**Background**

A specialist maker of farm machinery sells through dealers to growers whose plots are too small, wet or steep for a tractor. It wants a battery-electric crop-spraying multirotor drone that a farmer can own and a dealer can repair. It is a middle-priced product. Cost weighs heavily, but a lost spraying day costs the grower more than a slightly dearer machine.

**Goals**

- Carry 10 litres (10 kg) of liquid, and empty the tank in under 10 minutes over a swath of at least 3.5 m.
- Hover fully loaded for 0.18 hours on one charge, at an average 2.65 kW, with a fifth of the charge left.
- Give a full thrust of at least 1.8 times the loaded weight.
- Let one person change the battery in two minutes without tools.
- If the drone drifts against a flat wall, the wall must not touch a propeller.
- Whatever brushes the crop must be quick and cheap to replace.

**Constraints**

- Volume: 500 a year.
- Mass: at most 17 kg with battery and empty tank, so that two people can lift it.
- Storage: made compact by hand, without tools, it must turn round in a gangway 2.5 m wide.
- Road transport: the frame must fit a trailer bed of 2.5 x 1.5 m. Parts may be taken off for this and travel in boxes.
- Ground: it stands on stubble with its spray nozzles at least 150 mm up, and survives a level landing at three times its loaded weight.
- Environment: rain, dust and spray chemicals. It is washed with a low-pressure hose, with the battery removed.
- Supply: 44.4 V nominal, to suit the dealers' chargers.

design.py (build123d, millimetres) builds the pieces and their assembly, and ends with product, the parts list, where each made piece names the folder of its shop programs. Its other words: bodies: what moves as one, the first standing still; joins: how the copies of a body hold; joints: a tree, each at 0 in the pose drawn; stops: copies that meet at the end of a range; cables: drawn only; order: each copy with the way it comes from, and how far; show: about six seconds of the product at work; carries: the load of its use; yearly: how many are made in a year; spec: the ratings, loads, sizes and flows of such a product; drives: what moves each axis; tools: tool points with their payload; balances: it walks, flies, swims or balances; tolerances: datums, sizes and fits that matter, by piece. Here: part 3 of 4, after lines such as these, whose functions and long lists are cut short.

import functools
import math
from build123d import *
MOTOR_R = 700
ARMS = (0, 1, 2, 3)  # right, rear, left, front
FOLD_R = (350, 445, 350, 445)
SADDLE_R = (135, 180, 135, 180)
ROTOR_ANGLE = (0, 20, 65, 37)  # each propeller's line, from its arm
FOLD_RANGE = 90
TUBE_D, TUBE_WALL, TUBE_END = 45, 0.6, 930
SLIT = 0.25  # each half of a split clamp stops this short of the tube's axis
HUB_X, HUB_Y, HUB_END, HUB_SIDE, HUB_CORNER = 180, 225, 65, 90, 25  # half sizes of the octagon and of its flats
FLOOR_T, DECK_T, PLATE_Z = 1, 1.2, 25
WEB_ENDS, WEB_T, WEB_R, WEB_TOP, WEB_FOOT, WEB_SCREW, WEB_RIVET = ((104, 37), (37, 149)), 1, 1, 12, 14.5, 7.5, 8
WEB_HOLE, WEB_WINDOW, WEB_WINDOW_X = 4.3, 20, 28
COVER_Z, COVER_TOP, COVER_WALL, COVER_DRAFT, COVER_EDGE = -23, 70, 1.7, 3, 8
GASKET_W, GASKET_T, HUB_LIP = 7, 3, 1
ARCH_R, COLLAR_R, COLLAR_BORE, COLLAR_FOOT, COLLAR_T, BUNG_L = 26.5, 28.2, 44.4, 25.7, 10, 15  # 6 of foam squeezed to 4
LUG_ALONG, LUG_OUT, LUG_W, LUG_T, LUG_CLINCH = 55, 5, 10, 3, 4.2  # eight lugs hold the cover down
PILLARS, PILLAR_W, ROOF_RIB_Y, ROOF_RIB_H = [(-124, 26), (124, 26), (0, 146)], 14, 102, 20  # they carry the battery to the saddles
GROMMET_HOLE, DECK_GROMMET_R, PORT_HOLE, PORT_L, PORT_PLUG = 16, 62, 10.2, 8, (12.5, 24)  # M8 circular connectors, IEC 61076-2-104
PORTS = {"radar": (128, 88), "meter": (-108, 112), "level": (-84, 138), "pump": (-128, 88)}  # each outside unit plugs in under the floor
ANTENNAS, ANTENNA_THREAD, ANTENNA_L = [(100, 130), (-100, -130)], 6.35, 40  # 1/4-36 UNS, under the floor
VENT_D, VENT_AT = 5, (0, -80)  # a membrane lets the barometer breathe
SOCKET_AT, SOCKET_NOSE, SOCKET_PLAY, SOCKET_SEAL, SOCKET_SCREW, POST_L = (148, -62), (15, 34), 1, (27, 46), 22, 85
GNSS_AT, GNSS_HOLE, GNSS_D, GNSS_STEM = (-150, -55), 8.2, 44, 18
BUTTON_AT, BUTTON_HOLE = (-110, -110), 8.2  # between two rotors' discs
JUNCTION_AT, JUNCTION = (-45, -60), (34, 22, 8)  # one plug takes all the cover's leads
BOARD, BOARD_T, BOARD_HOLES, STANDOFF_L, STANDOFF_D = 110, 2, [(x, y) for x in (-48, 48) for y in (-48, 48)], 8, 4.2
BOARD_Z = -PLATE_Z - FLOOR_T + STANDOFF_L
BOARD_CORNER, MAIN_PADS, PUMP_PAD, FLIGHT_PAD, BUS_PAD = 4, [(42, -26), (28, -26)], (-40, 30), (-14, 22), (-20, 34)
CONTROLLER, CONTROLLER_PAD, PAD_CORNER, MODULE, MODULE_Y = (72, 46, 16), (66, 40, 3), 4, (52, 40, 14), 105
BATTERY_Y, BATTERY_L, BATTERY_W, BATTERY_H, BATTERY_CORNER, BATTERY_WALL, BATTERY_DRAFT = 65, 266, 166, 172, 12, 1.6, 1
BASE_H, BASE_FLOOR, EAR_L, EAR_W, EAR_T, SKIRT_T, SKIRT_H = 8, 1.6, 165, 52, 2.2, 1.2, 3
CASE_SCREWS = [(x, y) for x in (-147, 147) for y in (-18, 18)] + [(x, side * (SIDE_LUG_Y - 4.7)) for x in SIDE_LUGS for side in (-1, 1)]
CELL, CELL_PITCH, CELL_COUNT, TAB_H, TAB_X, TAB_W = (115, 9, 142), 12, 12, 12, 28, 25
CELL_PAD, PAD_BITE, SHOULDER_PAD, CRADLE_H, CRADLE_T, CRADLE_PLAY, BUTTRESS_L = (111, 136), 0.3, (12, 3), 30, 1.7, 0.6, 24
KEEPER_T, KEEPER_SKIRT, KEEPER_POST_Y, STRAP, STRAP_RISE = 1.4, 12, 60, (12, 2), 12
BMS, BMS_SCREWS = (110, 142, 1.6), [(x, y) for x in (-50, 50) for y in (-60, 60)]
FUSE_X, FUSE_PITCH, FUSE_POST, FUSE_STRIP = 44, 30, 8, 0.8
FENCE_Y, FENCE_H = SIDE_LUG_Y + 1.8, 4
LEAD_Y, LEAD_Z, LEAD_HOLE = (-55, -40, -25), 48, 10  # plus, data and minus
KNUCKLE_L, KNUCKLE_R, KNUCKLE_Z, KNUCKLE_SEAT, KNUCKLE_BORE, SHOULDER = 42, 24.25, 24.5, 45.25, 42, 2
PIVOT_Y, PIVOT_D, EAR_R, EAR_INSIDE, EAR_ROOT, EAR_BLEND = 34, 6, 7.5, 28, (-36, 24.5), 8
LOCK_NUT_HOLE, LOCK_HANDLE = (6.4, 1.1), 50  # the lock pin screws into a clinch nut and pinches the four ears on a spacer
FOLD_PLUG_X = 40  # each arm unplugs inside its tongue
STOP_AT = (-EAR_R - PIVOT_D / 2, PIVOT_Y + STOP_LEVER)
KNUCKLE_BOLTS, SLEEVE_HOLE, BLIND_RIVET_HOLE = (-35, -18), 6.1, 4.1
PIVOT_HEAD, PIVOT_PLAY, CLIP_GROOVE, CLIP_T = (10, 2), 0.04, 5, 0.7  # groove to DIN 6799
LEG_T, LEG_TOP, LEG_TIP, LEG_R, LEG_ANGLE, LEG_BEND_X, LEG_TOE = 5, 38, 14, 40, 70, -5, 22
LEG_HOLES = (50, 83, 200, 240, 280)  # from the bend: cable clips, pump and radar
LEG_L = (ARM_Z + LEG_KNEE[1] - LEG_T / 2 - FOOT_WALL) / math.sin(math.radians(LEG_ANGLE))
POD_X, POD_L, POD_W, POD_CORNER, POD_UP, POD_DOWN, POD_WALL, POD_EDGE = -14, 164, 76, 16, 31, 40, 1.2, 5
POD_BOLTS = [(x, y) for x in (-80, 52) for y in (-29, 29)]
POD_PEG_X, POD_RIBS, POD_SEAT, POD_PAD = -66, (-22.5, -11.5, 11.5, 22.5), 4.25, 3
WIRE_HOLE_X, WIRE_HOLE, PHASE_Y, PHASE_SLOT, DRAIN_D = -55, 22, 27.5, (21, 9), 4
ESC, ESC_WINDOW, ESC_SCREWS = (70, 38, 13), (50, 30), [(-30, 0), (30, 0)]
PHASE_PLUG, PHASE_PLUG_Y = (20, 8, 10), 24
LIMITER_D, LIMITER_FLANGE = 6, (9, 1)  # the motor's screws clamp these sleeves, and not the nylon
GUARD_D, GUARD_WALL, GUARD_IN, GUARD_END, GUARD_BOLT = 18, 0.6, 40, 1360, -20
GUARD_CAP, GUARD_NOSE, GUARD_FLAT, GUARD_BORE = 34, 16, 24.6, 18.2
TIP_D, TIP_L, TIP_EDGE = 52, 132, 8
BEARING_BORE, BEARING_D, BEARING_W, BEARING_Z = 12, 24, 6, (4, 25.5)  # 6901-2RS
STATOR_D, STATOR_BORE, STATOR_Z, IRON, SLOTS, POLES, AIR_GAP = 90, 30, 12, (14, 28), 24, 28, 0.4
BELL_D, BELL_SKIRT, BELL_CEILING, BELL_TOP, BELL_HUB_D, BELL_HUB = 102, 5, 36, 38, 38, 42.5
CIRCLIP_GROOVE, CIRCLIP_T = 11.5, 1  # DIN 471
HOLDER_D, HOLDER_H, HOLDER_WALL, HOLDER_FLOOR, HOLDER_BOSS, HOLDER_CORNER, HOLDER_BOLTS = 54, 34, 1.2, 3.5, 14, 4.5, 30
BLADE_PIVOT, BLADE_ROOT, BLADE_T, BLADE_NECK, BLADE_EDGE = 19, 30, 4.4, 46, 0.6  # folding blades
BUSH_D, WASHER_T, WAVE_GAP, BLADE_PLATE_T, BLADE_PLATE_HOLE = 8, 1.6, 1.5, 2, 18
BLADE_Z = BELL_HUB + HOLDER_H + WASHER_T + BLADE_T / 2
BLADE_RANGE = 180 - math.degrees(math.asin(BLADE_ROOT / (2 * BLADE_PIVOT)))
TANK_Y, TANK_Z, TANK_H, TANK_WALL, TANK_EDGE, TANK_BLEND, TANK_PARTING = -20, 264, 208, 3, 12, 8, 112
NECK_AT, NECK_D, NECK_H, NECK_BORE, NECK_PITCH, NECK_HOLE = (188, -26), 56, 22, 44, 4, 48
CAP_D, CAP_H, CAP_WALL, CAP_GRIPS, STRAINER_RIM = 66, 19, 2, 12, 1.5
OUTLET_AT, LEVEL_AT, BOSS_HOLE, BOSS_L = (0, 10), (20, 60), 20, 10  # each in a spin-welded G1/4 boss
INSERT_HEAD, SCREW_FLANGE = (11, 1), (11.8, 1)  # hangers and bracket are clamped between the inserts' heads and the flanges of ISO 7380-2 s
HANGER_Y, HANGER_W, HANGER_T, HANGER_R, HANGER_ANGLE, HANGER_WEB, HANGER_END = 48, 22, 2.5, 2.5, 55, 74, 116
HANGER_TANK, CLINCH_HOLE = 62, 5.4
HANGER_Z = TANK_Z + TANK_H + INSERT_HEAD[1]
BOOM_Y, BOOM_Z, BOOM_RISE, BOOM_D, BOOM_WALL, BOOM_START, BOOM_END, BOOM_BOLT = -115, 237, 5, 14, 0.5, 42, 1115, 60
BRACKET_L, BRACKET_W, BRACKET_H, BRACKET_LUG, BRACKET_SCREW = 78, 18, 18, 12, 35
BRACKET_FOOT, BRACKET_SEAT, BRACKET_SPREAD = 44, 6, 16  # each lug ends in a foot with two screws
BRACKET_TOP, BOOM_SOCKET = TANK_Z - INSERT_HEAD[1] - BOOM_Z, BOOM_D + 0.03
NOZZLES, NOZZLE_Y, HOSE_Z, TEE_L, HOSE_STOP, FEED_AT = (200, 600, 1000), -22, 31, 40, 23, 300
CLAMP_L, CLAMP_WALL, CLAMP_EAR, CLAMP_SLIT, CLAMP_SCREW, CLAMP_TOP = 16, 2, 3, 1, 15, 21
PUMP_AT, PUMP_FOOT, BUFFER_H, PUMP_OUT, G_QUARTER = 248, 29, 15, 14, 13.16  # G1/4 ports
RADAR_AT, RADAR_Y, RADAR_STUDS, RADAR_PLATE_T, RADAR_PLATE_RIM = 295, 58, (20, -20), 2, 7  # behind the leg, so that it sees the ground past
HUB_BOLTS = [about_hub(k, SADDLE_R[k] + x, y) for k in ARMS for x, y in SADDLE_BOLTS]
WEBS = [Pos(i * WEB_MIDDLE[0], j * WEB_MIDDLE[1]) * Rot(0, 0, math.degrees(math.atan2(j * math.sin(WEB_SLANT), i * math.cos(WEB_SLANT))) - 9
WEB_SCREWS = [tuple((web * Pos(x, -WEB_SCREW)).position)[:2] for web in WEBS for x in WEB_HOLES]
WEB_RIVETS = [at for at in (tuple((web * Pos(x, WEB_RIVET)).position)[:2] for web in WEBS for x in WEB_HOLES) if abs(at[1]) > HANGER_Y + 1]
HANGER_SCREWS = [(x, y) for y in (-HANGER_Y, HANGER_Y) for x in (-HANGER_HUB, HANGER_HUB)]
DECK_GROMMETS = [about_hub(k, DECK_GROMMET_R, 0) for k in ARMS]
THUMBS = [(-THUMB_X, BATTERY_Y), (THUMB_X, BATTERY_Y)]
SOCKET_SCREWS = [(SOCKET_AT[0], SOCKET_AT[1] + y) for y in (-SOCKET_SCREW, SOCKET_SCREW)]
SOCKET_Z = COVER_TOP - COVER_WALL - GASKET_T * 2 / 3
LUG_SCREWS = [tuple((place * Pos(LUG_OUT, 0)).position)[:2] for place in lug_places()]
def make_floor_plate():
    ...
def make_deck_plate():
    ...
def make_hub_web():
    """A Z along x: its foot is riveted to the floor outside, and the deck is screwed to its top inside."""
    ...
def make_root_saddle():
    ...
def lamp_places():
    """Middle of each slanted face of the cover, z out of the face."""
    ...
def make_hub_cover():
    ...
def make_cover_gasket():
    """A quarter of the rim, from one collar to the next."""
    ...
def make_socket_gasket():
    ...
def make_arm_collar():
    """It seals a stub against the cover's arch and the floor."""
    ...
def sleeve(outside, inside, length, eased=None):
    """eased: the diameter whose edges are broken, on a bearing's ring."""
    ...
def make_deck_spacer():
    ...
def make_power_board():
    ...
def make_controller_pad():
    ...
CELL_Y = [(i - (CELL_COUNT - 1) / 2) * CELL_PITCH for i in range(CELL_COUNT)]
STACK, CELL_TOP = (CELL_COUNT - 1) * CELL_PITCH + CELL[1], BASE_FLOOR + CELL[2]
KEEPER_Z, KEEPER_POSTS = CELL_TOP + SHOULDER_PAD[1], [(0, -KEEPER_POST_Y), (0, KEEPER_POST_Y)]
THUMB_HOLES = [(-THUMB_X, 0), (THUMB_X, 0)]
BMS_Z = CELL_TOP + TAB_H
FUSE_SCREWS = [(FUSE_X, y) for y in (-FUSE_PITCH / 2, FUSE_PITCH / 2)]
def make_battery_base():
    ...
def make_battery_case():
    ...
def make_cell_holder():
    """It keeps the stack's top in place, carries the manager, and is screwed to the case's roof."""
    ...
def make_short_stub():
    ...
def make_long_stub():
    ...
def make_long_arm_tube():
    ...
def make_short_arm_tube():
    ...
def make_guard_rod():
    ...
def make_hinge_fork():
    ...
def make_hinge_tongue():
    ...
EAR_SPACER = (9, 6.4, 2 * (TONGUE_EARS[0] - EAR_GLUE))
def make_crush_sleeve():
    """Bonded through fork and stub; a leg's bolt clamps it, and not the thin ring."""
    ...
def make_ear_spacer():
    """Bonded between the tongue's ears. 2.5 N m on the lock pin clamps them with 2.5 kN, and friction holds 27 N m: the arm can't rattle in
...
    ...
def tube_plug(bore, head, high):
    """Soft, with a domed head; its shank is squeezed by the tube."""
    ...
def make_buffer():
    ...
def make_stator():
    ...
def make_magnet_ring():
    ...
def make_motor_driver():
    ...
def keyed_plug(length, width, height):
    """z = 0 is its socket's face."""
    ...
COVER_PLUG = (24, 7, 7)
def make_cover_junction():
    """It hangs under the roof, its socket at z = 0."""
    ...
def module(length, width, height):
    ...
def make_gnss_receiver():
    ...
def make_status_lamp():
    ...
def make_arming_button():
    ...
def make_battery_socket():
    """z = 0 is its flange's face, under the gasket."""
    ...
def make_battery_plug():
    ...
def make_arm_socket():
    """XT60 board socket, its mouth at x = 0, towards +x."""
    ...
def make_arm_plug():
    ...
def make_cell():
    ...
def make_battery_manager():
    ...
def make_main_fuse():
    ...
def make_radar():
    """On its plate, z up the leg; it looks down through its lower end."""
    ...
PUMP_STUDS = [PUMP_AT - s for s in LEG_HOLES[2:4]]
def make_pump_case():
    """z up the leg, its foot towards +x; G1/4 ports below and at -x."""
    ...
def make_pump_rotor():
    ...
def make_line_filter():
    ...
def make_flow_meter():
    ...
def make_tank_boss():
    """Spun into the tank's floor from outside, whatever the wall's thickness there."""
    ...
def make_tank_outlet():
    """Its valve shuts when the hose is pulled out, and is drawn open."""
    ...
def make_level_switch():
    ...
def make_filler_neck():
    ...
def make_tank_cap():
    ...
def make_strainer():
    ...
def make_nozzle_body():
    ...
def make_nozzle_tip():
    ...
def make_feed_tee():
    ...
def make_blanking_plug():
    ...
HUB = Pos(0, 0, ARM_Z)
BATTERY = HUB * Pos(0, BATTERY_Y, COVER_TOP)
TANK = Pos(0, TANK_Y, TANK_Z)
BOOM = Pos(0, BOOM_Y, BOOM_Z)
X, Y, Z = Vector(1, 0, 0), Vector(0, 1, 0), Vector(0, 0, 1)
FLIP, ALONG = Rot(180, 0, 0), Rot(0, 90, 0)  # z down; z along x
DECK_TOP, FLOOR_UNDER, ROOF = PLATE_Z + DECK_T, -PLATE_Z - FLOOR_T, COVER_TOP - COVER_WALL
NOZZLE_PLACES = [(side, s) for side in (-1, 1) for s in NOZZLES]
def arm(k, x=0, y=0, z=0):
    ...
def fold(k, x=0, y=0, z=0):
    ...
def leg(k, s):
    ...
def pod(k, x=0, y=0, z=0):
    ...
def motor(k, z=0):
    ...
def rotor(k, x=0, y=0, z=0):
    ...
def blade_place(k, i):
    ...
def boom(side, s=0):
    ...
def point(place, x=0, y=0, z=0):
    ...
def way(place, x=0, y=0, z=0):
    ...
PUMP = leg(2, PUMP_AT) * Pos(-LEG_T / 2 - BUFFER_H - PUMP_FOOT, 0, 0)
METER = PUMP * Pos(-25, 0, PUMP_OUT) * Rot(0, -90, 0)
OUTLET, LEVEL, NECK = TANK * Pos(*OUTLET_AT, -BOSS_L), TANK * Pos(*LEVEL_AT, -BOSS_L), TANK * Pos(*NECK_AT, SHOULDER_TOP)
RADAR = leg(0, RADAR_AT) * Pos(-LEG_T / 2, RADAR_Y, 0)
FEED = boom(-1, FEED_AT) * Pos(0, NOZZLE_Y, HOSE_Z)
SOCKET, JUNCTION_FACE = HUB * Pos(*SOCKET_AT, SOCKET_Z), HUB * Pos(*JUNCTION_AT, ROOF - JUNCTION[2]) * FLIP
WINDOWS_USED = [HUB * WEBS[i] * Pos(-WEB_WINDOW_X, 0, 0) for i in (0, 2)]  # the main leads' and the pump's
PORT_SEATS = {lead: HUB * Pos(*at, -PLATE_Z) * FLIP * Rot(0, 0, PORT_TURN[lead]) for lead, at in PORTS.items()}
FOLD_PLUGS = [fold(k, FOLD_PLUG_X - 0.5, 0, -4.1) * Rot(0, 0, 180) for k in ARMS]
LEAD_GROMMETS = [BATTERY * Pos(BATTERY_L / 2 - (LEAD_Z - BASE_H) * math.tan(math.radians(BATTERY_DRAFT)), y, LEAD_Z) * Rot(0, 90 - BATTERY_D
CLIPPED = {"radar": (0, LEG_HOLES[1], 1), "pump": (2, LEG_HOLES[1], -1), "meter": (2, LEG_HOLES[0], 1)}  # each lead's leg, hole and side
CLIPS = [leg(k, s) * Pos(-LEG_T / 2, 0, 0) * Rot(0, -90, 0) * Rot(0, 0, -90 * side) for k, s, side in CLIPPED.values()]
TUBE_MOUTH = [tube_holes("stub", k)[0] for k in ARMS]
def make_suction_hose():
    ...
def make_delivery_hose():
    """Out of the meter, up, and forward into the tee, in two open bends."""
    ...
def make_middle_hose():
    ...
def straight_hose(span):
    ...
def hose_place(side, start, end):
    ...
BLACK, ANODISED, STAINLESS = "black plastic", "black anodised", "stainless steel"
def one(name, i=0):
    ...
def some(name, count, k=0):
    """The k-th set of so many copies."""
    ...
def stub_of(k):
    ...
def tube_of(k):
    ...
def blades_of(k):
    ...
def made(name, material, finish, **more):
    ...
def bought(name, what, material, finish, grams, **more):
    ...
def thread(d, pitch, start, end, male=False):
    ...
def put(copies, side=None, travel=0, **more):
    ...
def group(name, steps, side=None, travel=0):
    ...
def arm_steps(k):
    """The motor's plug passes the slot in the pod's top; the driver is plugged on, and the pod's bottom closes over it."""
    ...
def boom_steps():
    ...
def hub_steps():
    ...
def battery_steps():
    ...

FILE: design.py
def assembly_order():
    tank = [put("Tank-1"), put(some("Tank insert", 4) + ["Filler neck-1"], Z, 25), put(some("Tank insert", 4, 1) + some("Tank boss", 2), -Z, 25), put(["Tank outlet-1", "Level switch-1"], -Z, 30),
            *[step for i in (0, 1) for step in group(f"hanger {i + 1}", [put(one("Tank hanger", i)), put(some("Hanger nut", 2, i), -Z, 10)], Z, 10)], put(some("Tank screw", 4), Z, 45),
            put("Filler strainer-1", Z, 90), put("Tank cap-1", Z, 60), *group("boom", boom_steps(), -Z, 70), put(some("Bracket screw", 4), -Z, 60), put("Middle hose-1", in_place="threaded")]
    legs = []
    for k in ARMS:
        out, steps = way(leg(k, 0), x=1), [put(one("Leg", k)), put(one("Foot", k), way(leg(k, 0), z=-1), 30)]
        for i in [i for i, (on, _, _) in enumerate(CLIPPED.values()) if on == k]:
            steps += [put(one("Clip screw", i), out, 20), put(one("Cable clip", i), -out, 20), put(one("Clip nut", i), -out, 20)]
        if k == 0:
            radar = [put("Radar plate-1"), put("Terrain radar-1", out, 20), put(some("Radar screw", 2), -out, 20)]
            steps += [*group("radar", radar, -out, 40), put(some("Radar bolt", 2), out, 20), put(some("Radar nut", 2), -out, 20)]
        if k == 2:
            pump = [put(["Pump case-1", "Pump rotor-1"]), put(some("Pump mount", 2), out, 20), put("Line filter-1", way(PUMP, z=-1), 20), put("Flow meter-1", -out, 20)]
            steps += [*group("pump", pump, -out, 30), put(some("Pump nut", 2), out, 20)]
        legs += [*group(f"leg {k + 1}", steps, way(arm(k), x=1), 300), put(some("Leg bolt", 2, k), Z, 70), put(some("Leg nut", 2, k), -Z, 15)]
    arms = []
    for k in ARMS:
        arms += [*group(f"arm {k + 1}", arm_steps(k), way(arm(k), x=1), 30), put(some("Hinge pin", 2, k) + [one("Lock pin", k)], Z, 70), put(some("Hinge clip", 2, k), way(arm(k), x=1), 20)]
    # the cover's plug goes in last, on its loop of lead, while the cover is held above the hub
    cover = [put("Hub cover-1"), put(some("Cover insert", 2) + ["Satellite receiver-1", "Arming button-1"], Z, 20), put(["Receiver nut-1", "Button nut-1", "Cover junction-1"], -Z, 110),
             *[put(one("Status lamp", i), face.z_dir, 15) for i, face in enumerate(lamp_places())], put("Cover plug-1", -Z, 110)]
    propellers = [put(some("Blade holder", 4), Z, 20), put(some("Holder screw", 16), Z, 50), put(some("Blade bush", 8), Z, 15), put(some("Lower blade washer", 8), Z, 15),
                  put([b for k in ARMS for b in blades_of(k)], Z, 30), put(some("Upper blade washer", 8), Z, 15), put(some("Wave spring", 8), Z, 15), put(some("Blade plate", 4), Z, 15), put(some("Blade screw", 8), Z, 30)]
    # The curved hoses are bent by hand and pushed into their fittings, "threaded"; each fold's plug goes in on its slack, before the arm is pinned
    return [*hub_steps(), put(some("Antenna", 2) + ["Pump plug-1", *some("Sensor plug", 3)], -Z, 20), put(some("Antenna nut", 2), Z, 20), *group("sprayer", tank, -Z, 120), put(some("Hanger screw", 4), Z, 110), *legs,
            put("Suction hose-1", in_place="threaded"), put("Delivery hose-1", in_place="threaded"), *arms,
            put(["Controller pad-1", "Radio-1", "Bus hub-1"], Z, 50), put("Flight controller-1", Z, 50), *group("cover", cover, Z, 110), put(some("Cover screw", 8), Z, 20),
            *propellers, *group("battery", battery_steps(), Z, 30), put(some("Battery screw", 2), Z, 30), put("Battery plug-1", Z, 20)]


def arm_joins(k):
    on = lambda name: one(name, k)
    return [[one("Root saddle", 2 * k), stub_of(k), "clamp"], [on("Pod bottom"), tube_of(k), "clamp"],  # split housings: four screws draw each against its other half
            [stub_of(k), on("Hinge fork"), "glue"], *[[c, on("Hinge fork"), "glue"] for c in some("Crush sleeve", 2, k)], [on("Arm collar"), stub_of(k), "glue"], [on("Stub bung"), stub_of(k), "press"],
            *[[clip, pin, "snap"] for clip, pin in zip(some("Hinge clip", 2, k), some("Hinge pin", 2, k))], [on("Foot"), on("Leg"), "glue"], [on("Arm socket"), "Power board-1", "solder"],
            *[[on(plug), on(socket), "press"] for plug, socket in (("Arm plug", "Arm socket"), ("Fold plug", "Fold socket"), ("Phase plug", "Motor driver"))],  # held by their spring contacts
            [on("Fold socket"), on("Arm bung"), "glue"], [on("Arm bung"), tube_of(k), "glue"], [on("Ear spacer"), on("Hinge tongue"), "glue"], [on("Lock nut"), on("Hinge fork"), "press"],
            [tube_of(k), on("Hinge tongue"), "glue"], *[[c, on("Hinge tongue"), "stake"] for c in some("Tongue rivet", 4, k)], [on("Wire grommet"), tube_of(k), "snap"],
            *[[i, on("Pod top"), "press"] for i in some("Pod insert", 4, k) + some("Motor limiter", 4, k)],  # knurled, and melted in
            [on("Guard rod"), on("Guard socket"), "glue"], [on("Guard tip"), on("Guard rod"), "glue"], [on("Rod plug"), on("Guard rod"), "press"], [on("Stator"), on("Motor base"), "glue"],
            # the bearings sit in H7 and on k5 with retaining compound, and are shut in both ways
            *[[r, on("Motor base"), "press"] for r in some("Bearing outer ring", 2, k)], *[[r, on("Motor shaft"), "press"] for r in some("Bearing inner ring", 2, k)],
            [on("Magnet ring"), on("Motor bell"), "glue"], [on("Motor shaft"), on("Motor bell"), "press"], [on("Shaft circlip"), on("Motor shaft"), "snap"]]


def arm_bodies(k):
    outer = [tube_of(k)] + [one(n, k) for n in ("Hinge tongue", "Wire grommet", "Ear spacer", "Arm bung", "Fold socket", "Fold plug", "Pod top", "Pod bottom", "Motor driver", "Phase plug")]
    outer += [one(n, k) for n in ("Guard socket", "Guard rod", "Guard tip", "Rod plug", "Guard bolt", "Guard nut", "Motor base", "Stator", "Bearing spacer")]
    outer += [c for n, count in (("Tongue rivet", 4), ("Pod insert", 4), ("Pod screw", 4), ("Driver screw", 2), ("Motor screw", 4), ("Motor limiter", 4), ("Bearing outer ring", 2)) for c in some(n, count, k)]
    turning = [one(n, k) for n in ("Motor bell", "Magnet ring", "Motor shaft", "Shaft circlip", "Blade holder", "Blade plate")] + some("Holder screw", 4, k)
    turning += [c for n in ("Bearing inner ring", "Blade bush", "Lower blade washer", "Upper blade washer", "Wave spring", "Blade screw") for c in some(n, 2, k)]
    return {f"arm {k + 1}": outer, f"lock {k + 1}": [one("Lock pin", k)], f"rotor {k + 1}": turning, **{f"blade {k + 1}{'ab'[i]}": [b] for i, b in enumerate(blades_of(k))}}


def arm_joints(k):
    n = k + 1
    # The lock pin leaves its nut after seven turns and is then drawn out. With the arm folded it drops into the hole beside the stop, and holds that setting too
    return [{"name": f"lock {n}", "type": "screw", "on": "frame", "moves": f"lock {n}", "at": point(fold(k), y=-PIVOT_Y), "axis": Z, "pitch": 0.8, "range": [0, LOCK_OUT], "comes_out": True},
            {"name": f"fold {n}", "type": "hinge", "on": "frame", "moves": f"arm {n}", "at": point(fold(k), y=PIVOT_Y), "axis": Z, "range": [0, FOLD_RANGE],
             "after": {f"lock {n}": LOCK_OUT, f"rotor {n}": ROTOR_ANGLE[k] * (1, -1)[k % 2]}, "holds_by": [one("Lock pin", k), one("Hinge tongue", k)]},
            {"name": f"rotor {n}", "type": "hinge", "on": f"arm {n}", "moves": f"rotor {n}", "at": point(motor(k)), "axis": (-Z, Z)[k % 2]},
            *[{"name": f"blade {n}{'ab'[i]}", "type": "hinge", "on": f"rotor {n}", "moves": f"blade {n}{'ab'[i]}", "at": point(blade_place(k, i)), "axis": Z,
               "range": [-round(BLADE_RANGE, 1), round(BLADE_RANGE, 1)], "holds_by": [one("Upper blade washer", 2 * k + i), b]} for i, b in enumerate(blades_of(k))]]


def run(body, place, *stops):
    """Points of a cable in the frame of a place: (x, y, z, dx, dy, dz)."""
    return [[body, point(place, *s[:3]), way(place, *s[3:])] for s in stops]


def cable(d, colour, *runs):
    return {"d": d, "finish": colour + " rubber", "through": [stop for r in runs for stop in r]}


def arm_cables(k):
    outer, plug_z, esc_z = f"arm {k + 1}", BOARD_Z + BOARD_T + 4, POD_WALL - POD_DOWN + 6.5
    mouth, step, cables = TUBE_MOUTH[k], 18, []
    # two loose turns in the stub give the 45 mm that the fold takes; a braided sleeve keeps the three wires together from there to the plug
    coil = [(0, 0), (3, -3), (6, 6), (-7, 7), (-8.5, -8.5), (8.5, -8.5), (8.5, 8.5), (-8, 8), (-7, -7), (6, -6), (11, 0)]
    turns = [(mouth + BUNG_L + step * i, *coil[i], 1.3 * step, *[(b - a) * 0.85 for a, b in zip(coil[i - 1], coil[i + 1])]) for i in range(1, len(coil) - 1)]
    inner = [(mouth, 0, 0, 1, 0, 0), (mouth + BUNG_L, 0, 0, 1, 0, 0), *turns, (FOLD_R[k] - 45, *coil[-1], 1, 0, 0), (FOLD_R[k] - 18, *coil[-1], 1, 0, 0)]
    for colour, d, dy, dz in ARM_WIRES:
        start = [(BOARD / 2 + 14, dy, plug_z, 1, 0, 0)] if dy else [(CONTROLLER[k % 2] / 2, 0, 37, 1, 0, 0), (DECK_GROMMET_R, 0, 25, 0, 0, -1)]
        beyond = [(MOTOR_R - 92, dy, 2, 1, 0, 0), (MOTOR_R + WIRE_HOLE_X, dy, -21, 1, 0, -1.2), (MOTOR_R - ESC[0] / 2, dy, esc_z, 1, 0, 0)]
        cables += [cable(d, colour, run("frame", arm(k), *start), run("frame", arm(k, 0, dy, dz), *inner), run(outer, FOLD_PLUGS[k], (14, -dy, 4.1 + dz / 2, -1, 0, 0))),
                   cable(d, colour, run(outer, FOLD_PLUGS[k], (-16, -dy, 4.1 + dz / 2, -1, 0, 0)), run(outer, arm(k), *beyond))]
    top = POD_WALL - POD_DOWN + ESC[2] + PHASE_PLUG[2]
    return cables + [cable(3.5, "black", run(outer, pod(k), (x, PHASE_PLUG_Y + 1, top, 0, 0.15, 1), (x, PHASE_Y, 5, 0, 0, 1), (x, PHASE_Y, POD_UP, 0, 0, 1), (x, PHASE_Y + 3, POD_UP + IRON[0] - 3, 0, 0.3, 1)))
                     for x in (-4, 0, 4)]


def hub(*stops):
    return run("frame", HUB, *stops)


def battery_cables():
    """Plus, data and minus: from the manager to the plug, and from the socket into the hub."""
    (sx, sy), wall, board, cables = SOCKET_AT, BATTERY_L / 2, BOARD_Z + BOARD_T, []
    for colour, d, side, y in zip(("red", "grey", "black"), (6, 4, 6), (1, 0, -1), LEAD_Y):
        cables.append(cable(d, colour, run("frame", BATTERY, (BMS[0] / 2, y, BMS_Z + 1, 1, 0, 0), (wall - 35, y, BMS_Z - 45, 0, 0, -1), (wall - 28, y, LEAD_Z + 25, 0.1, 0, -1), (wall, y, LEAD_Z, 1, 0, 0)),
                            hub((sx + 22 - 8 * side, sy + 45 - 4 * side, COVER_TOP + 59 - 6 * side, 0, -1, 0), (sx, sy + 10 * side, SOCKET_Z + 26, 0, 0, -1))))
    ways = [(52, -36, 6, -1, 1.1, -0.7), (37, -47, 11, -1, 1.4, -0.4)]  # either side of a spacer
    for colour, side, pad, past in zip(("red", "black"), (1, -1), MAIN_PADS, ways):
        cables.append(cable(6, colour, hub((sx, sy + 10 * side, SOCKET_Z - 14, 0, 0, -1)), run("frame", WINDOWS_USED[0], (-3 - 3.4 * side, 20, 3, 0.4, -1, -0.4), (-3.4 * side, 0, 0, 0, -1, 0)), hub(past, (*pad, board, 0, 0, -1))))
    return cables + [cable(2.5, "grey", hub((sx, sy, SOCKET_Z - 14, 0, 0, -1), (sx - 30, sy + 8, 38, -1, 0.4, 0), (CONTROLLER[0] / 2, -15, 38, -1, 0, 0)))]


def unit_cables():
    """From the board or the bus hub to each socket in the floor, and from its plug to the unit outside."""
    bus, (high, reach) = MODULE[0] / 2, PORT_PLUG
    socket = lambda lead: run("frame", PORT_SEATS[lead], (0, 0, -10, 0, 0, 1))
    plug = lambda lead: run("frame", PORT_SEATS[lead], (reach, 0, PORT_L + high, 1, 0, 0))

    def to_leg(lead, y):
        """Under the stub, and through its clip."""
        (k, s, side), out = CLIPPED[lead], math.copysign(1, PORTS[lead][0])
        return (plug(lead) + hub((out * 270, y, -49 + 4 * side * out, out, -0.3, 0))
                + run("frame", leg(k, 0), (-14, side * 10, 10, 0, 0, -1), *[(-LEG_T / 2 - 3.2, side * 10, along - s, 0, 0, -1) for along in (6, -6)]))

    return [cable(4, "black", hub((*PUMP_PAD, BOARD_Z + BOARD_T, 0, 0, 1), (-58, 40, 6, -1, 0.8, 0)), run("frame", WINDOWS_USED[1], (0, 0, 0, 0, 1, 0)), hub((-112, 83, 3, -1, 0.4, 0)), socket("pump")),
            cable(4, "black", to_leg("pump", 30), run("frame", PUMP, (0, -6, 104, 0, 0, -1))),
            cable(2.5, "grey", hub((-bus, MODULE_Y - 8, 33, -1, 0, 0), (-75, 103, 32, -1, 0.2, -0.1)), socket("meter")),
            cable(4, "grey", to_leg("meter", 0), run("frame", PUMP, (-5, 40, 100, -0.7, 0.2, -1)), run("frame", METER, (0, 13, 17, 0, -1, 0))),
            cable(2.5, "grey", hub((-bus, MODULE_Y + 8, 33, -1, 0, 0), (-62, 122, 32, -1, 0.5, -0.1)), socket("level")),
            cable(4, "grey", plug("level"), run("frame", TANK, (-55, 190, 150, 0.1, -0.2, -1), (-20, 146, 10, 0, -0.2, -1), (10, 100, -46, 0.3, -1, 0)), run("frame", LEVEL, (0, 0, -12, 0, 0, 1))),
            cable(2.5, "grey", hub((bus, MODULE_Y - 8, 33, 1, 0, 0), (85, 92, 32, 1, -0.1, -0.1)), socket("radar")),
            cable(4, "black", to_leg("radar", 30), run("frame", RADAR, (0, -15, 110, 0.15, 0.3, -1), (8, 0, 45, 0, 0, -1)))]

def control_cables():
    board, (jx, jy), under = BOARD_Z + BOARD_T, JUNCTION_AT, ROOF - JUNCTION[2] / 2
    left, right, radio = jx - JUNCTION[0] / 2, jx + JUNCTION[0] / 2, MODULE[0] / 2
    cables = [
        cable(3, "red", hub((*FLIGHT_PAD, board, 0, 0, 1), (-40, 10, 6, -1, -0.4, 0), (-DECK_GROMMET_R, 3.2, 25, 0, 0, 1), (-CONTROLLER[0] / 2, 12, 40, 1, 0, 0))),
        cable(3, "red", hub((*BUS_PAD, board, 0, 0, 1), (0, DECK_GROMMET_R + 3.2, 25, 0, 0.25, 1), (0, MODULE_Y - MODULE[1] / 2, 38, 0, 1, 0))),
        cable(2.5, "grey", hub((16, MODULE_Y - MODULE[1] / 2, 35, 0, -1, 0), (16, CONTROLLER[1] / 2, 37, 0, -1, 0))),
        cable(2.5, "grey", hub((16, -CONTROLLER[1] / 2, 37, 0, -1, 0), (16, MODULE[1] / 2 - MODULE_Y, 35, 0, -1, 0))),
        cable(1.8, "black", hub((radio, -MODULE_Y, 34, 1, 0, 0), (95, -30, 32, 0, 1, 0), (95, 60, 32, 0, 1, 0), (*ANTENNAS[0], FLOOR_UNDER + 7, 0, 0, -1))),
        cable(1.8, "black", hub((-radio, -MODULE_Y, 34, -1, 0, 0), (-70, -115, 31, -1, -0.4, -0.1), (*ANTENNAS[1], FLOOR_UNDER + 7, 0, 0, -1))),
        # a loop of 200 mm lets the cover rise clear of the hub before it is unplugged
        cable(4, "black", hub((-CONTROLLER[0] / 2, -15, 38, -1, 0, 0), (-85, -20, 38, -1, -0.3, 0), (-112, -55, 38, 0, -1, 0), (-88, -86, 38, 1, -0.1, 0), (-58, -72, 37, 1, 0.9, 0)),
              run("frame", JUNCTION_FACE, (0, 0, COVER_PLUG[2], 0, 0, -1))),
        cable(2.5, "black", hub((left, jy, under, -1, 0, 0), (GNSS_AT[0] + 15, GNSS_AT[1], 46, -1, 0, 0), (*GNSS_AT, COVER_TOP - 9, 0, 0, 1))),
        cable(2, "black", hub((left, jy - 4, under, -1, 0, 0), (BUTTON_AT[0] + 12, BUTTON_AT[1] + 12, 48, -1, -1, 0), (*BUTTON_AT, COVER_TOP - 12, 0, 0, 1)))]
    for face in lamp_places():
        i, j = math.copysign(1, face.origin.X), math.copysign(1, face.origin.Y)
        between = [(i * 72, 20, 43, 0, 1, 0), (i * 80, ROOF_RIB_Y, 43, i * 0.3, 1, 0)] if j > 0 else [(i * 82, -112, 60, i * 0.5, -1, -0.1)]
        cables.append(cable(2, "black", hub(((left, right)[i > 0], jy + 8 * j, under, i, 0, 0), *between), run("frame", HUB * face.location, (0, 0, -4, 0, 0, 1))))
    return cables


if __name__ == "__main__":
    saddle, fork, tongue, hinge_pin, spring_leg, foot = make_root_saddle(), make_hinge_fork(), make_hinge_tongue(), make_hinge_pin(), make_leg(), make_foot()
    short_stub, long_stub, long_tube, short_tube = make_short_stub(), make_long_stub(), make_long_arm_tube(), make_short_arm_tube()
    pod_top, pod_bottom, driver, guard_socket, guard_rod, guard_tip = make_pod_top(), make_pod_bottom(), make_motor_driver(), make_guard_socket(), make_guard_rod(), make_guard_tip()
    rod_plug, boom_plug = tube_plug(GUARD_D - 2 * GUARD_WALL, 26, 7), tube_plug(BOOM_D - 2 * BOOM_WALL, BOOM_D, 3)
    base, stator, ring, bell, shaft, spacer, circlip = make_motor_base(), make_stator(), make_magnet_ring(), make_motor_bell(), make_motor_shaft(), make_bearing_spacer(), make_circlip()
    inner_ring, outer_ring = sleeve(15.8, BEARING_BORE, BEARING_W, BEARING_BORE), sleeve(BEARING_D, 15.9, BEARING_W, BEARING_D)
    holder, blade_plate, bush, washer = make_blade_holder(), make_blade_plate(), make_blade_bush(), sleeve(16, 8.4, WASHER_T)
    clockwise, anticlockwise = make_clockwise_blade(), make_anticlockwise_blade()
    gasket, collar, bung, deck_spacer, crush_sleeve = make_cover_gasket(), make_arm_collar(), make_stub_bung(), make_deck_spacer(), make_crush_sleeve()
    port_socket, port_plug, port_nut, antenna, antenna_nut = make_port_socket(), make_port_plug(), nut(10, 13, 2.5), make_antenna(), nut(ANTENNA_THREAD, 8, 2)
    web, post, ear_spacer, arm_bung, limiter, phase_plug = make_hub_web(), make_socket_post(), make_ear_spacer(), make_arm_bung(), make_motor_limiter(), keyed_plug(*PHASE_PLUG)
    wire_grommet, wave_spring, tank_insert, tank_boss = make_wire_grommet(), make_wave_spring(), make_tank_insert(), make_tank_boss()
    hanger, boom_tube, clamp, nozzle, nozzle_tip, blank = make_tank_hanger(), make_boom_tube(), make_nozzle_clamp(), make_nozzle_body(), make_nozzle_tip(), make_blanking_plug()
    cell, lamp, arm_socket, arm_plug, buffer, clip = make_cell(), make_status_lamp(), make_arm_socket(), make_arm_plug(), make_buffer(), make_cable_clip()
    cell_pad, end_pad = foam_pad(CELL_PAD[0], CELL_PITCH - CELL[1], CELL_PAD[1]), make_battery_pad()
    shoulder_pad, thumb, ferrule, tapping, long_tapping = foam_pad(SHOULDER_PAD[0], STACK, SHOULDER_PAD[1]), make_thumb_screw(), make_screw_ferrule(), tapping_screw(9.5), tapping_screw(13)
    rivet, web_rivet, e_clip, lock_pin = blind_rivet(KNUCKLE_Z - TUBE_D / 2 + TUBE_WALL + 0.15), blind_rivet(FLOOR_T + WEB_T), make_e_clip(), make_lock_pin()
    lock_m4, lock_m3, nut_m4, panel_nut = nut(4, 7, 3.2, 1.8), nut(3, 5.5, 2.4, 1.6), nut(4, 7, 3.2), nut(8, 13, 4)
    clinch_m3, clinch_m4, clinch_m5 = clinch_nut(3, LUG_CLINCH, 6.3, 1.5), clinch_nut(4, CLINCH_HOLE, 7.9, 2), clinch_nut(5, LOCK_NUT_HOLE[0], 8.7, 2)
    button_m3x6, button_m3x8, button_m4x8, button_m4x10, button_m4x16 = [socket_screw(*size, True) for size in ((3, 6), (3, 8), (4, 8), (4, 10), (4, 16))]
    button_m5x8, flanged_m5x12, flanged_m5x16 = socket_screw(5, 8, True), flanged_screw(12), flanged_screw(16)
    cap_m3x10, cap_m3x25, cap_m3x50, cap_m4x12, cap_m4x55, cap_m4x60, cap_m5x20 = [socket_screw(*size) for size in ((3, 10), (3, 25), (3, 50), (4, 12), (4, 55), (4, 60), (5, 20))]
    insert_m4, insert_m5, standoff = insert(4, 8), insert(5, 8), sleeve(STANDOFF_D, 3, STANDOFF_L)
    plate_grommet, web_grommet, lead_grommet = grommet(GROMMET_HOLE, 12, 21, 19, DECK_T), grommet(WEB_WINDOW, 16, 25, 23, WEB_T), grommet(LEAD_HOLE, 7, 14, 11.2, BATTERY_WALL)
    boom_hose, (*sensors, pump_port) = straight_hose(NOZZLES[1] - NOZZLES[0]), PORT_SEATS.values()
    assembly = Compound(children=[
        HUB * Pos(0, 0, FLOOR_UNDER) * make_floor_plate(),  # Floor plate-1
        HUB * Pos(0, 0, PLATE_Z) * make_deck_plate(),  # Deck plate-1
        *[HUB * place * web for place in WEBS],  # Hub web
        *[HUB * Pos(x, y, FLOOR_UNDER) * FLIP * web_rivet for x, y in WEB_RIVETS],  # Web rivet
        *[HUB * Pos(x, y, PLATE_Z - WEB_T) * FLIP * clinch_m3 for x, y in WEB_SCREWS],  # Web nut
        *[HUB * Pos(x, y, DECK_TOP) * button_m3x6 for x, y in WEB_SCREWS],  # Web screw
        *[place * Rot(-90, 0, 0) * web_grommet for place in WINDOWS_USED],  # Web grommet
        *[arm(k, SADDLE_R[k]) * side * saddle for k in ARMS for side in (Pos(), FLIP)],  # Root saddle
        *[HUB * Pos(x, y, DECK_TOP) * cap_m4x60 for x, y in HUB_BOLTS],  # Hub bolt
        *[HUB * Pos(x, y, FLOOR_UNDER) * FLIP * lock_m4 for x, y in HUB_BOLTS],  # Hub nut
        HUB * make_hub_cover(),  # Hub cover-1
        *[arm(k, z=-PLATE_Z) * side * gasket for k in ARMS[::2] for side in (Pos(), Pos(0, 0, GASKET_T) * FLIP)],  # Cover gasket
        *[arm(k, (HUB_X, HUB_Y)[k % 2] + HUB_LIP - COLLAR_T) * Plane.YZ.location * collar for k in ARMS],  # Arm collar
        *[arm(k, TUBE_MOUTH[k]) * bung for k in ARMS],  # Stub bung
        *[HUB * Pos(x, y, COVER_Z + LUG_T) * button_m3x8 for x, y in LUG_SCREWS],  # Cover screw
        *[HUB * Pos(x, y, FLOOR_UNDER) * FLIP * clinch_m3 for x, y in LUG_SCREWS],  # Cover nut
        *[HUB * Pos(x, y, COVER_TOP + FENCE_H) * insert_m5 for x, y in THUMBS],  # Cover insert
        *[HUB * Pos(x, y, DECK_TOP) * plate_grommet for x, y in DECK_GROMMETS],  # Deck grommet
        *[place * port_socket for place in sensors],  # Sensor socket
        pump_port * port_socket,  # Pump socket-1
        *[place * Pos(0, 0, FLOOR_T) * port_nut for place in PORT_SEATS.values()],  # Socket nut
        *[place * Pos(0, 0, PORT_L) * port_plug for place in sensors],  # Sensor plug
        pump_port * Pos(0, 0, PORT_L) * port_plug,  # Pump plug-1
        *[HUB * Pos(x, y, FLOOR_UNDER) * antenna for x, y in ANTENNAS],  # Antenna
        *[HUB * Pos(x, y, -PLATE_Z) * antenna_nut for x, y in ANTENNAS],  # Antenna nut
        HUB * Pos(*VENT_AT, -PLATE_Z) * make_membrane_vent(),  # Membrane vent-1
        *[HUB * Pos(x, y, FLOOR_UNDER) * standoff for x, y in BOARD_HOLES],  # Board standoff
        HUB * Pos(0, 0, BOARD_Z) * make_power_board(),  # Power board-1
        *[HUB * Pos(x, y, BOARD_Z + BOARD_T) * deck_spacer for x, y in BOARD_HOLES],  # Deck spacer
        *[HUB * Pos(x, y, DECK_TOP) * cap_m3x50 for x, y in BOARD_HOLES],  # Board screw
        *[arm(k, BOARD / 2, 0, BOARD_Z + BOARD_T) * arm_socket for k in ARMS],  # Arm socket
        *[arm(k, BOARD / 2, 0, BOARD_Z + BOARD_T) * arm_plug for k in ARMS],  # Arm plug
        HUB * Pos(0, 0, DECK_TOP) * make_controller_pad(),  # Controller pad-1
        HUB * Pos(0, 0, DECK_TOP + CONTROLLER_PAD[2]) * module(*CONTROLLER),  # Flight controller-1
        HUB * Pos(0, -MODULE_Y, DECK_TOP) * module(*MODULE),  # Radio-1
        HUB * Pos(0, MODULE_Y, DECK_TOP) * module(*MODULE),  # Bus hub-1
        HUB * Pos(*GNSS_AT, COVER_TOP) * make_gnss_receiver(),  # Satellite receiver-1
        HUB * Pos(*GNSS_AT, ROOF) * FLIP * panel_nut,  # Receiver nut-1
        HUB * Pos(*BUTTON_AT, COVER_TOP) * make_arming_button(),  # Arming button-1
        HUB * Pos(*BUTTON_AT, ROOF) * FLIP * panel_nut,  # Button nut-1
        *[HUB * face.location * lamp for face in lamp_places()],  # Status lamp
        JUNCTION_FACE * make_cover_junction(),  # Cover junction-1
        JUNCTION_FACE * keyed_plug(*COVER_PLUG),  # Cover plug-1
        SOCKET * make_battery_socket(),  # Battery socket-1
        SOCKET * make_socket_gasket(),  # Socket gasket-1
        *[HUB * Pos(x, y, -PLATE_Z) * post for x, y in SOCKET_SCREWS],  # Socket post
        *[HUB * Pos(x, y, FLOOR_UNDER) * FLIP * button_m3x6 for x, y in SOCKET_SCREWS],  # Post screw
        SOCKET * make_battery_plug(),  # Battery plug-1
        BATTERY * make_battery_base(),  # Battery base-1
        BATTERY * make_battery_case(),  # Battery case-1
        *[BATTERY * Pos(0, y, BASE_FLOOR) * cell for y in CELL_Y],  # Cell
        *[BATTERY * Pos(0, y + CELL_PITCH / 2, CELL_TOP - CELL_PAD[1]) * cell_pad for y in CELL_Y[:-1]],  # Cell pad
        *[BATTERY * Rot(0, 0, 90 - 90 * side) * Pos(0, STACK / 2, CELL_TOP - CELL_PAD[1]) * end_pad for side in (-1, 1)],  # Battery pad
        *[BATTERY * Pos(side * (CELL_PAD[0] - SHOULDER_PAD[0]) / 2, 0, CELL_TOP) * shoulder_pad for side in (-1, 1)],  # Shoulder pad
        BATTERY * Pos(0, 0, KEEPER_Z) * make_cell_holder(),  # Cell holder-1
        BATTERY * Pos(0, 0, BMS_Z) * make_battery_manager(),  # Battery manager-1
        *[BATTERY * Pos(x, y, BMS_Z + BMS[2]) * tapping for x, y in BMS_SCREWS],  # Manager screw
        BATTERY * Pos(FUSE_X, 0, BMS_Z + BMS[2] + FUSE_POST) * make_main_fuse(),  # Main fuse-1
        *[BATTERY * Pos(x, y, BMS_Z + BMS[2] + FUSE_POST + FUSE_STRIP) * button_m5x8 for x, y in FUSE_SCREWS],  # Fuse screw
        *[place * lead_grommet for place in LEAD_GROMMETS],  # Lead grommet
        *[BATTERY * Pos(x, y, BASE_H + EAR_T) * tapping for x, y in CASE_SCREWS],  # Case screw
        BATTERY * Pos(0, 0, BATTERY_H) * make_battery_strap(),  # Battery strap-1
        *[BATTERY * Pos(x, y, BATTERY_H + STRAP[1]) * long_tapping for x, y in KEEPER_POSTS],  # Strap screw
        *[BATTERY * Pos(x, y, BASE_H + EAR_T) * ferrule for x, y in THUMB_HOLES],  # Screw ferrule
        *[BATTERY * Pos(x, y, BASE_H + EAR_T) * thumb for x, y in THUMB_HOLES],  # Battery screw
        *[arm(k) * short_stub for k in ARMS[::2]],  # Short stub
        *[arm(k) * long_stub for k in ARMS[1::2]],  # Long stub
        *[fold(k) * fork for k in ARMS],  # Hinge fork
        *[fold(k, x, 0, -KNUCKLE_Z) * crush_sleeve for k in ARMS for x in KNUCKLE_BOLTS],  # Crush sleeve
        *[fold(k, *at, KNUCKLE_Z) * hinge_pin for k in ARMS for at in ((0, PIVOT_Y), STOP_AT)],  # Hinge pin
        *[fold(k, *at, KNUCKLE_Z - PIVOT_GRIP - CLIP_T) * Rot(0, 0, 180) * e_clip for k in ARMS for at in ((0, PIVOT_Y), STOP_AT)],  # Hinge clip
        *[fold(k, 0, -PIVOT_Y, KNUCKLE_Z) * lock_pin for k in ARMS],  # Lock pin
        *[fold(k, 0, -PIVOT_Y, -KNUCKLE_Z) * FLIP * clinch_m5 for k in ARMS],  # Lock nut
        *[fold(k) * spring_leg for k in ARMS],  # Leg
        *[leg(k, LEG_L) * foot for k in ARMS],  # Foot
        *[fold(k, x, 0, KNUCKLE_Z) * cap_m4x60 for k in ARMS for x in KNUCKLE_BOLTS],  # Leg bolt
        *[fold(k, x, 0, -KNUCKLE_Z - LEG_T) * FLIP * lock_m4 for k in ARMS for x in KNUCKLE_BOLTS],  # Leg nut
        *[fold(k) * Rot(0, 180, 0) * tongue for k in ARMS],  # Hinge tongue
        *[fold(k, 0, -PIVOT_Y, -EAR_SPACER[2] / 2) * ear_spacer for k in ARMS],  # Ear spacer
        *[fold(k, FOLD_PLUG_X) * arm_bung for k in ARMS],  # Arm bung
        *[place * arm_socket for place in FOLD_PLUGS],  # Fold socket
        *[place * arm_plug for place in FOLD_PLUGS],  # Fold plug
        *[fold(k) * side * Pos(-x, 0, KNUCKLE_Z) * rivet for k in ARMS for side in (Pos(), FLIP) for x in KNUCKLE_BOLTS],  # Tongue rivet
        *[arm(k) * long_tube for k in ARMS[::2]],  # Long arm tube
        *[arm(k) * short_tube for k in ARMS[1::2]],  # Short arm tube
        *[pod(k, WIRE_HOLE_X) * wire_grommet for k in ARMS],  # Wire grommet
        *[pod(k) * pod_top for k in ARMS],  # Pod top
        *[pod(k) * FLIP * pod_bottom for k in ARMS],  # Pod bottom
        *[pod(k, x, y, SLIT) * FLIP * insert_m4 for k in ARMS for x, y in POD_BOLTS],  # Pod insert
        *[pod(k, x, y, -POD_SEAT) * FLIP * cap_m4x12 for k in ARMS for x, y in POD_BOLTS],  # Pod screw
        *[pod(k, z=POD_WALL - POD_DOWN) * driver for k in ARMS],  # Motor driver
        *[pod(k, 0, PHASE_PLUG_Y, POD_WALL - POD_DOWN + ESC[2]) * phase_plug for k in ARMS],  # Phase plug
        *[pod(k, x, y, -POD_DOWN) * FLIP * button_m3x6 for k in ARMS for x, y in ESC_SCREWS],  # Driver screw
        *[arm(k, TUBE_END) * ALONG * guard_socket for k in ARMS],  # Guard socket
        *[arm(k) * guard_rod for k in ARMS],  # Guard rod
        *[arm(k, GUARD_END - TIP_L) * ALONG * guard_tip for k in ARMS],  # Guard tip
        *[arm(k, GUARD_END) * ALONG * rod_plug for k in ARMS],  # Rod plug
        *[arm(k, TUBE_END + GUARD_BOLT, 0, GUARD_FLAT) * cap_m4x55 for k in ARMS],  # Guard bolt
        *[arm(k, TUBE_END + GUARD_BOLT, 0, -GUARD_FLAT) * FLIP * lock_m4 for k in ARMS],  # Guard nut
        *[motor(k) * base for k in ARMS],  # Motor base
        *[pod(k, x, y, POD_UP - POD_PAD) * limiter for k in ARMS for x, y in MOTOR_SCREWS],  # Motor limiter
        *[pod(k, x, y, POD_UP - POD_PAD - LIMITER_FLANGE[1]) * FLIP * button_m4x10 for k in ARMS for x, y in MOTOR_SCREWS],  # Motor screw
        *[motor(k) * stator for k in ARMS],  # Stator
        *[motor(k, z) * outer_ring for k in ARMS for z in BEARING_Z],  # Bearing outer ring
        *[motor(k, z) * inner_ring for k in ARMS for z in BEARING_Z],  # Bearing inner ring
        *[motor(k, BEARING_Z[0] + BEARING_W) * spacer for k in ARMS],  # Bearing spacer
        *[rotor(k) * bell for k in ARMS],  # Motor bell
        *[rotor(k) * ring for k in ARMS],  # Magnet ring
        *[rotor(k) * shaft for k in ARMS],  # Motor shaft
        *[rotor(k, z=BEARING_Z[0] - CIRCLIP_T) * circlip for k in ARMS],  # Shaft circlip
        *[rotor(k, z=BELL_HUB) * holder for k in ARMS],  # Blade holder
        *[rotor(k, x, y, BELL_HUB + HOLDER_FLOOR) * cap_m3x10 for k in ARMS for x, y in HOLDER_SCREWS],  # Holder screw
        *[rotor(k, x, y, BELL_HUB + HOLDER_H) * bush for k in ARMS for x, y in PIVOTS],  # Blade bush
        *[rotor(k, x, y, BLADE_Z - BLADE_T / 2 - WASHER_T) * washer for k in ARMS for x, y in PIVOTS],  # Lower blade washer
        *[rotor(k, x, y, BLADE_Z + BLADE_T / 2) * washer for k in ARMS for x, y in PIVOTS],  # Upper blade washer
        *[rotor(k, x, y, BLADE_Z + BLADE_T / 2 + WASHER_T) * wave_spring for k in ARMS for x, y in PIVOTS],  # Wave spring
        *[blade_place(k, i) * clockwise for k in ARMS[::2] for i in (0, 1)],  # Clockwise blade
        *[blade_place(k, i) * anticlockwise for k in ARMS[1::2] for i in (0, 1)],  # Anticlockwise blade
        *[rotor(k, z=BELL_HUB + HOLDER_H + BUSH[2]) * blade_plate for k in ARMS],  # Blade plate
        *[rotor(k, x, y, BELL_HUB + HOLDER_H + BUSH[2] + BLADE_PLATE_T) * cap_m5x20 for k in ARMS for x, y in PIVOTS],  # Blade screw
        TANK * make_tank(),  # Tank-1
        NECK * make_filler_neck(),  # Filler neck-1
        NECK * Pos(0, 0, NECK_H) * make_strainer(),  # Filler strainer-1
        NECK * Pos(0, 0, NECK_H + STRAINER_RIM + CAP_WALL - CAP_H) * make_tank_cap(),  # Tank cap-1
        OUTLET * make_tank_outlet(),  # Tank outlet-1
        LEVEL * make_level_switch(),  # Level switch-1
        *[TANK * Pos(x, y, 0) * tank_boss for x, y in (OUTLET_AT, LEVEL_AT)],  # Tank boss
        *[TANK * place * tank_insert for place in TANK_SEATS],  # Tank insert
        *[Pos(0, y, HANGER_Z) * hanger for y in (-HANGER_Y, HANGER_Y)],  # Tank hanger
        *[TANK * Pos(x, y, TANK_H + INSERT_HEAD[1] + HANGER_T) * flanged_m5x12 for x, y in TANK_TOP_NUTS],  # Tank screw
        *[HUB * Pos(x, y, FLOOR_UNDER - HANGER_T) * FLIP * clinch_m4 for x, y in HANGER_SCREWS],  # Hanger nut
        *[HUB * Pos(x, y, WEB_T - PLATE_Z) * button_m4x8 for x, y in HANGER_SCREWS],  # Hanger screw
        BOOM * make_boom_bracket(),  # Boom bracket-1
        *[BOOM * Pos(x, y, BRACKET_TOP - BRACKET_SEAT) * FLIP * flanged_m5x16 for x, y in BRACKET_SCREWS],  # Bracket screw
        *[boom(side) * Rot(0, 0, 90 - 90 * side) * Rot(90, 0, 0) * boom_tube for side in (-1, 1)],  # Boom tube
        *[boom(side, BOOM_END) * Rot(0, 90 * side, 0) * boom_plug for side in (-1, 1)],  # Boom plug
        *[boom(side, BOOM_BOLT) * Pos(0, -BRACKET_W / 2, 0) * Rot(90, 0, 0) * cap_m3x25 for side in (-1, 1)],  # Boom bolt
        *[boom(side, BOOM_BOLT) * Pos(0, BRACKET_W / 2, 0) * Rot(-90, 0, 0) * lock_m3 for side in (-1, 1)],  # Boom nut
        *[boom(side, s) * clamp for side, s in NOZZLE_PLACES],  # Nozzle clamp
        *[boom(side, s) * nozzle for side, s in NOZZLE_PLACES],  # Nozzle body
        *[boom(side, s) * Pos(0, NOZZLE_Y, -20) * nozzle_tip for side, s in NOZZLE_PLACES],  # Nozzle tip
        *[boom(side, s) * Pos(0, CLAMP_EAR + CLAMP_SLIT / 2, CLAMP_SCREW) * Rot(-90, 0, 0) * button_m4x16 for side, s in NOZZLE_PLACES],  # Nozzle screw
        *[boom(side, NOZZLES[2]) * Pos(0, NOZZLE_Y, HOSE_Z) * Rot(0, 0, 90 - 90 * side) * blank for side in (-1, 1)],  # Blanking plug
        *[hose_place(side, *NOZZLES[i:i + 2]) * boom_hose for side, i in ((-1, 1), (1, 0), (1, 1))],  # Boom hose
        hose_place(-1, NOZZLES[0], FEED_AT) * straight_hose(FEED_AT - NOZZLES[0]),  # Inner feed hose-1
        hose_place(-1, FEED_AT, NOZZLES[1]) * straight_hose(NOZZLES[1] - FEED_AT),  # Outer feed hose-1
        FEED * make_feed_tee(),  # Feed tee-1
        Pos() * make_middle_hose(),  # Middle hose-1
        Pos() * make_suction_hose(),  # Suction hose-1
        Pos() * make_delivery_hose(),  # Delivery hose-1
        PUMP * make_pump_case(),  # Pump case-1
        PUMP * make_pump_rotor(),  # Pump rotor-1
        PUMP * make_line_filter(),  # Line filter-1
        METER * make_flow_meter(),  # Flow meter-1
        *[PUMP * Pos(PUMP_FOOT, 0, z) * ALONG * buffer for z in PUMP_STUDS],  # Pump mount
        *[leg(2, s) * Pos(LEG_T / 2, 0, 0) * ALONG * nut_m4 for s in LEG_HOLES[2:4]],  # Pump nut
        leg(0, RADAR_AT) * Pos(-LEG_T / 2 - RADAR_PLATE_T, 0, 0) * Plane.YZ.location * make_radar_plate(),  # Radar plate-1
        RADAR * make_radar(),  # Terrain radar-1
        *[RADAR * Pos(-RADAR_PLATE_T, 0, z) * Rot(0, -90, 0) * button_m4x8 for z in RADAR_STUDS],  # Radar screw
        *[leg(0, s) * Pos(LEG_T / 2, 0, 0) * ALONG * button_m4x16 for s in LEG_HOLES[3:]],  # Radar bolt
        *[leg(0, s) * Pos(-LEG_T / 2 - RADAR_PLATE_T, 0, 0) * Rot(0, -90, 0) * lock_m4 for s in LEG_HOLES[3:]],  # Radar nut
        *[place * clip for place in CLIPS],  # Cable clip
        *[place * Pos(0, 0, -LEG_T) * FLIP * button_m4x16 for place in CLIPS],  # Clip screw
        *[place * Pos(0, 0, 2.4) * lock_m4 for place in CLIPS],  # Clip nut
    ])

ALUMINIUM, HARD_ALUMINIUM, NYLON = "aluminium 6061-T6", "aluminium 7075-T6", "PA6-GF30"
MOTOR = "frameless outrunner motor 9014, 24 slots 28 poles, 80 KV, 44.4 V 48 A"
PUMP_UNIT = "brushless motor with diaphragm pump head, built-in 4 bar bypass valve and driver, 48 V 60 W, 5 l/min"
PANEL_SCREW = "floating captive panel screw M5 x 14, 1 mm of float each way, knurled head 16, press-in ferrule, nylon locking patch"
PORT_SOCKET_THREADS, PORT_PLUG_THREADS = [thread(10, 0.75, (0, 0, 0), (0, 0, PORT_L), True), thread(8, 1, (0, 0, PORT_L), (0, 0, PORT_L - 7))], [thread(8, 1, (0, 0, 0), (0, 0, -6.5), True)]
TANK_FITTING = [thread(G_QUARTER, 1.337, (0, 0, 0), (0, 0, 9), True)]
NOZZLE = "spray nozzle with anti-drip valve and push-in tee 8 mm, flat fan 110-005"  # 0.2 l/min at 3 bar: the six empty the tank in 8 minutes

# Screws in metal that have no lock nut take a thread locker safe for plastics, but for the fuse's; the battery's screws and the lock pins have a nylon patch.
# The guard's and the boom's bolts are cross pins, drawn up only snug.
FASTENERS = {"ISO4762 M4x60": ("Hub bolt", "Leg bolt"), "ISO4762 M4x55": ("Guard bolt",), "ISO4762 M4x12": ("Pod screw",), "ISO4762 M3x10": ("Holder screw",),
             "ISO4762 M3x25": ("Boom bolt",), "ISO4762 M3x50": ("Board screw",), "ISO4762 M5x20": ("Blade screw",), "ISO7380 M3x6": ("Post screw", "Driver screw", "Web screw"),
             "ISO7380 M3x8": ("Cover screw",), "ISO7380 M4x8": ("Radar screw", "Hanger screw"), "ISO7380 M4x10": ("Motor screw",), "ISO7380 M4x16": ("Clip screw", "Nozzle screw", "Radar bolt"),
             "ISO7380 M5x8": ("Fuse screw",), "ISO10511 M4": ("Hub nut", "Leg nut", "Guard nut", "Clip nut", "Radar nut"),
             "ISO10511 M3": ("Boom nut",), "ISO4032 M4": ("Pump nut",), "ISO4035 M8": ("Receiver nut", "Button nut"), "TAPPING 2.9x9.5": ("Case screw", "Manager screw"), "TAPPING 2.9x13": ("Strap screw",),
             "CLINCH M3": ("Cover nut", "Web nut"), "CLINCH M4": ("Hanger nut",), "CLINCH M5": ("Lock nut",), "STANDOFF M3x8": ("Board standoff",), "DIN6799 5": ("Hinge clip",)}
HOSE_ENDS = {"Boom hose-1": ("Nozzle body-2", "Nozzle body-3"), "Boom hose-2": ("Nozzle body-4", "Nozzle body-5"), "Boom hose-3": ("Nozzle body-5", "Nozzle body-6"),
             "Inner feed hose-1": ("Nozzle body-1", "Feed tee-1"), "Outer feed hose-1": ("Feed tee-1", "Nozzle body-2"), "Middle hose-1": ("Nozzle body-1", "Nozzle body-4"),
             "Suction hose-1": ("Tank outlet-1", "Line filter-1"), "Delivery hose-1": ("Flow meter-1", "Feed tee-1"), "Blanking plug-1": ("Nozzle body-3",), "Blanking plug-2": ("Nozzle body-6",)}
SPIN = {f"rotor {k + 1}": 2880 for k in ARMS}

product = {
    "name": "Four-rotor crop sprayer, 10 litres",
    "yearly": 500,
    "pieces": {
        **made("Floor plate", ALUMINIUM, ANODISED), **made("Deck plate", HARD_ALUMINIUM, ANODISED), **made("Root saddle", NYLON, BLACK), **made("Hub cover", "ASA", "#2b2d2b plastic"),
        **made("Cover gasket", "foam", "black foam"), **made("Arm collar", "foam", "black foam"), **made("Deck spacer", ALUMINIUM, "aluminium"), **made("Power board", "FR4", "green"), **made("Controller pad", "foam", "grey foam"),
        **made("Battery base", "PC-ABS V0", BLACK), **made("Battery case", "PC-ABS V0", "#202329 plastic"), **made("Cell holder", "PC-ABS V0", BLACK),
        **made("Hub web", "aluminium 5052-H32", ANODISED), **made("Socket gasket", "foam", "black foam"), **made("Ear spacer", ALUMINIUM, "aluminium"), **made("Radar plate", HARD_ALUMINIUM, ANODISED),
        **made("Short stub", HARD_ALUMINIUM, ANODISED), **made("Long stub", HARD_ALUMINIUM, ANODISED),
        **made("Long arm tube", HARD_ALUMINIUM, ANODISED), **made("Short arm tube", HARD_ALUMINIUM, ANODISED),
        **made("Hinge fork", ALUMINIUM, ANODISED), **made("Hinge tongue", ALUMINIUM, ANODISED), **made("Hinge pin", "stainless steel 420", STAINLESS), **made("Crush sleeve", HARD_ALUMINIUM, "aluminium"),
        **made("Leg", HARD_ALUMINIUM, ANODISED), **made("Foot", "rubber EPDM", "dark grey rubber"), **made("Pod top", NYLON, BLACK), **made("Pod bottom", NYLON, BLACK),
        **made("Guard socket", NYLON, BLACK), **made("Guard rod", HARD_ALUMINIUM, ANODISED), **made("Guard tip", "foam", "#e2473f foam"),
        **made("Motor base", ALUMINIUM, ANODISED), **made("Motor bell", ALUMINIUM, ANODISED), **made("Motor shaft", "stainless steel 303", STAINLESS), **made("Bearing spacer", ALUMINIUM, "aluminium"),
        **made("Blade holder", ALUMINIUM, ANODISED), **made("Blade plate", HARD_ALUMINIUM, ANODISED), **made("Blade bush", "stainless steel 303", STAINLESS),
        **made("Clockwise blade", "PBT-GF30", BLACK), **made("Anticlockwise blade", "PBT-GF30", BLACK),
        **made("Tank", "HDPE", "white plastic"), **made("Tank hanger", "aluminium 5052-H32", ANODISED), **made("Boom bracket", "acetal (POM)", BLACK), **made("Boom tube", ALUMINIUM, ANODISED), **made("Nozzle clamp", ALUMINIUM, ANODISED),
        **{name: {"bought": size, "finish": STAINLESS} for size, names in FASTENERS.items() for name in names},
        "Pod insert": {"bought": "INSERT M4x8"}, "Cover insert": {"bought": "INSERT M5x8"},
        "Bearing outer ring": {"bought": "BEARING 6901"}, "Bearing inner ring": {"bought": "BEARING 6901"},  # the sealed 2RS kind
        **bought("Tongue rivet", "blind rivet 4 x 6, dome, aluminium, grip 1 to 3", "aluminium AlMg3.5", "aluminium", 0.6, set=True),
        **bought("Web rivet", "closed-end blind rivet 4 x 8, dome, aluminium, grip 1 to 3", "aluminium AlMg3.5", "aluminium", 0.6, set=True),
        **bought("Motor limiter", "flanged compression limiter M4, 6 x 4.3 x 3, knurled", "aluminium 7075-T6", "aluminium", 0.25),
        **bought("Phase plug", "three-pin motor plug 60 A, keyed", "nylon and gilt brass", BLACK, 3),
        **bought("Stator", MOTOR, "copper on silicon steel", "copper", 265), **bought("Magnet ring", MOTOR, "steel and neodymium", "nickel", 120),
        **bought("Motor driver", "potted field-oriented speed controller 12S 80 A with soft start and motor socket", "aluminium and resin", ANODISED, 62, threads=[thread(3, 0.5, (x, y, 0), (x, y, 8)) for x, y in ESC_SCREWS]),
        **bought("Shaft circlip", "shaft circlip DIN 471 12 x 1, groove 11.5 x 1.1", "spring steel", "blackened spring steel", 0.5, flexible=True),
        **{name: bought(name, "nylon washer M8, 8.4 x 16 x 1.6", "pa6", "white plastic", 0.3)[name] for name in ("Lower blade washer", "Upper blade washer")},  # 220 N mm under the spring: a blade stays out
        **bought("Wave spring", "crest-to-crest wave spring 8.4 x 14, free length 3, 70 N at 1.5, solid 1", "stainless spring steel 301", STAINLESS, 0.7),
        **bought("Lock pin", "T-handle shoulder screw 6 x 48, M5, with nylon locking patch", "stainless steel 304", BLACK, 17, threads=[thread(5, 0.8, (0, 0, -LOCK_SHANK), (0, 0, -LOCK_SHANK - LOCK_THREAD), True)]),
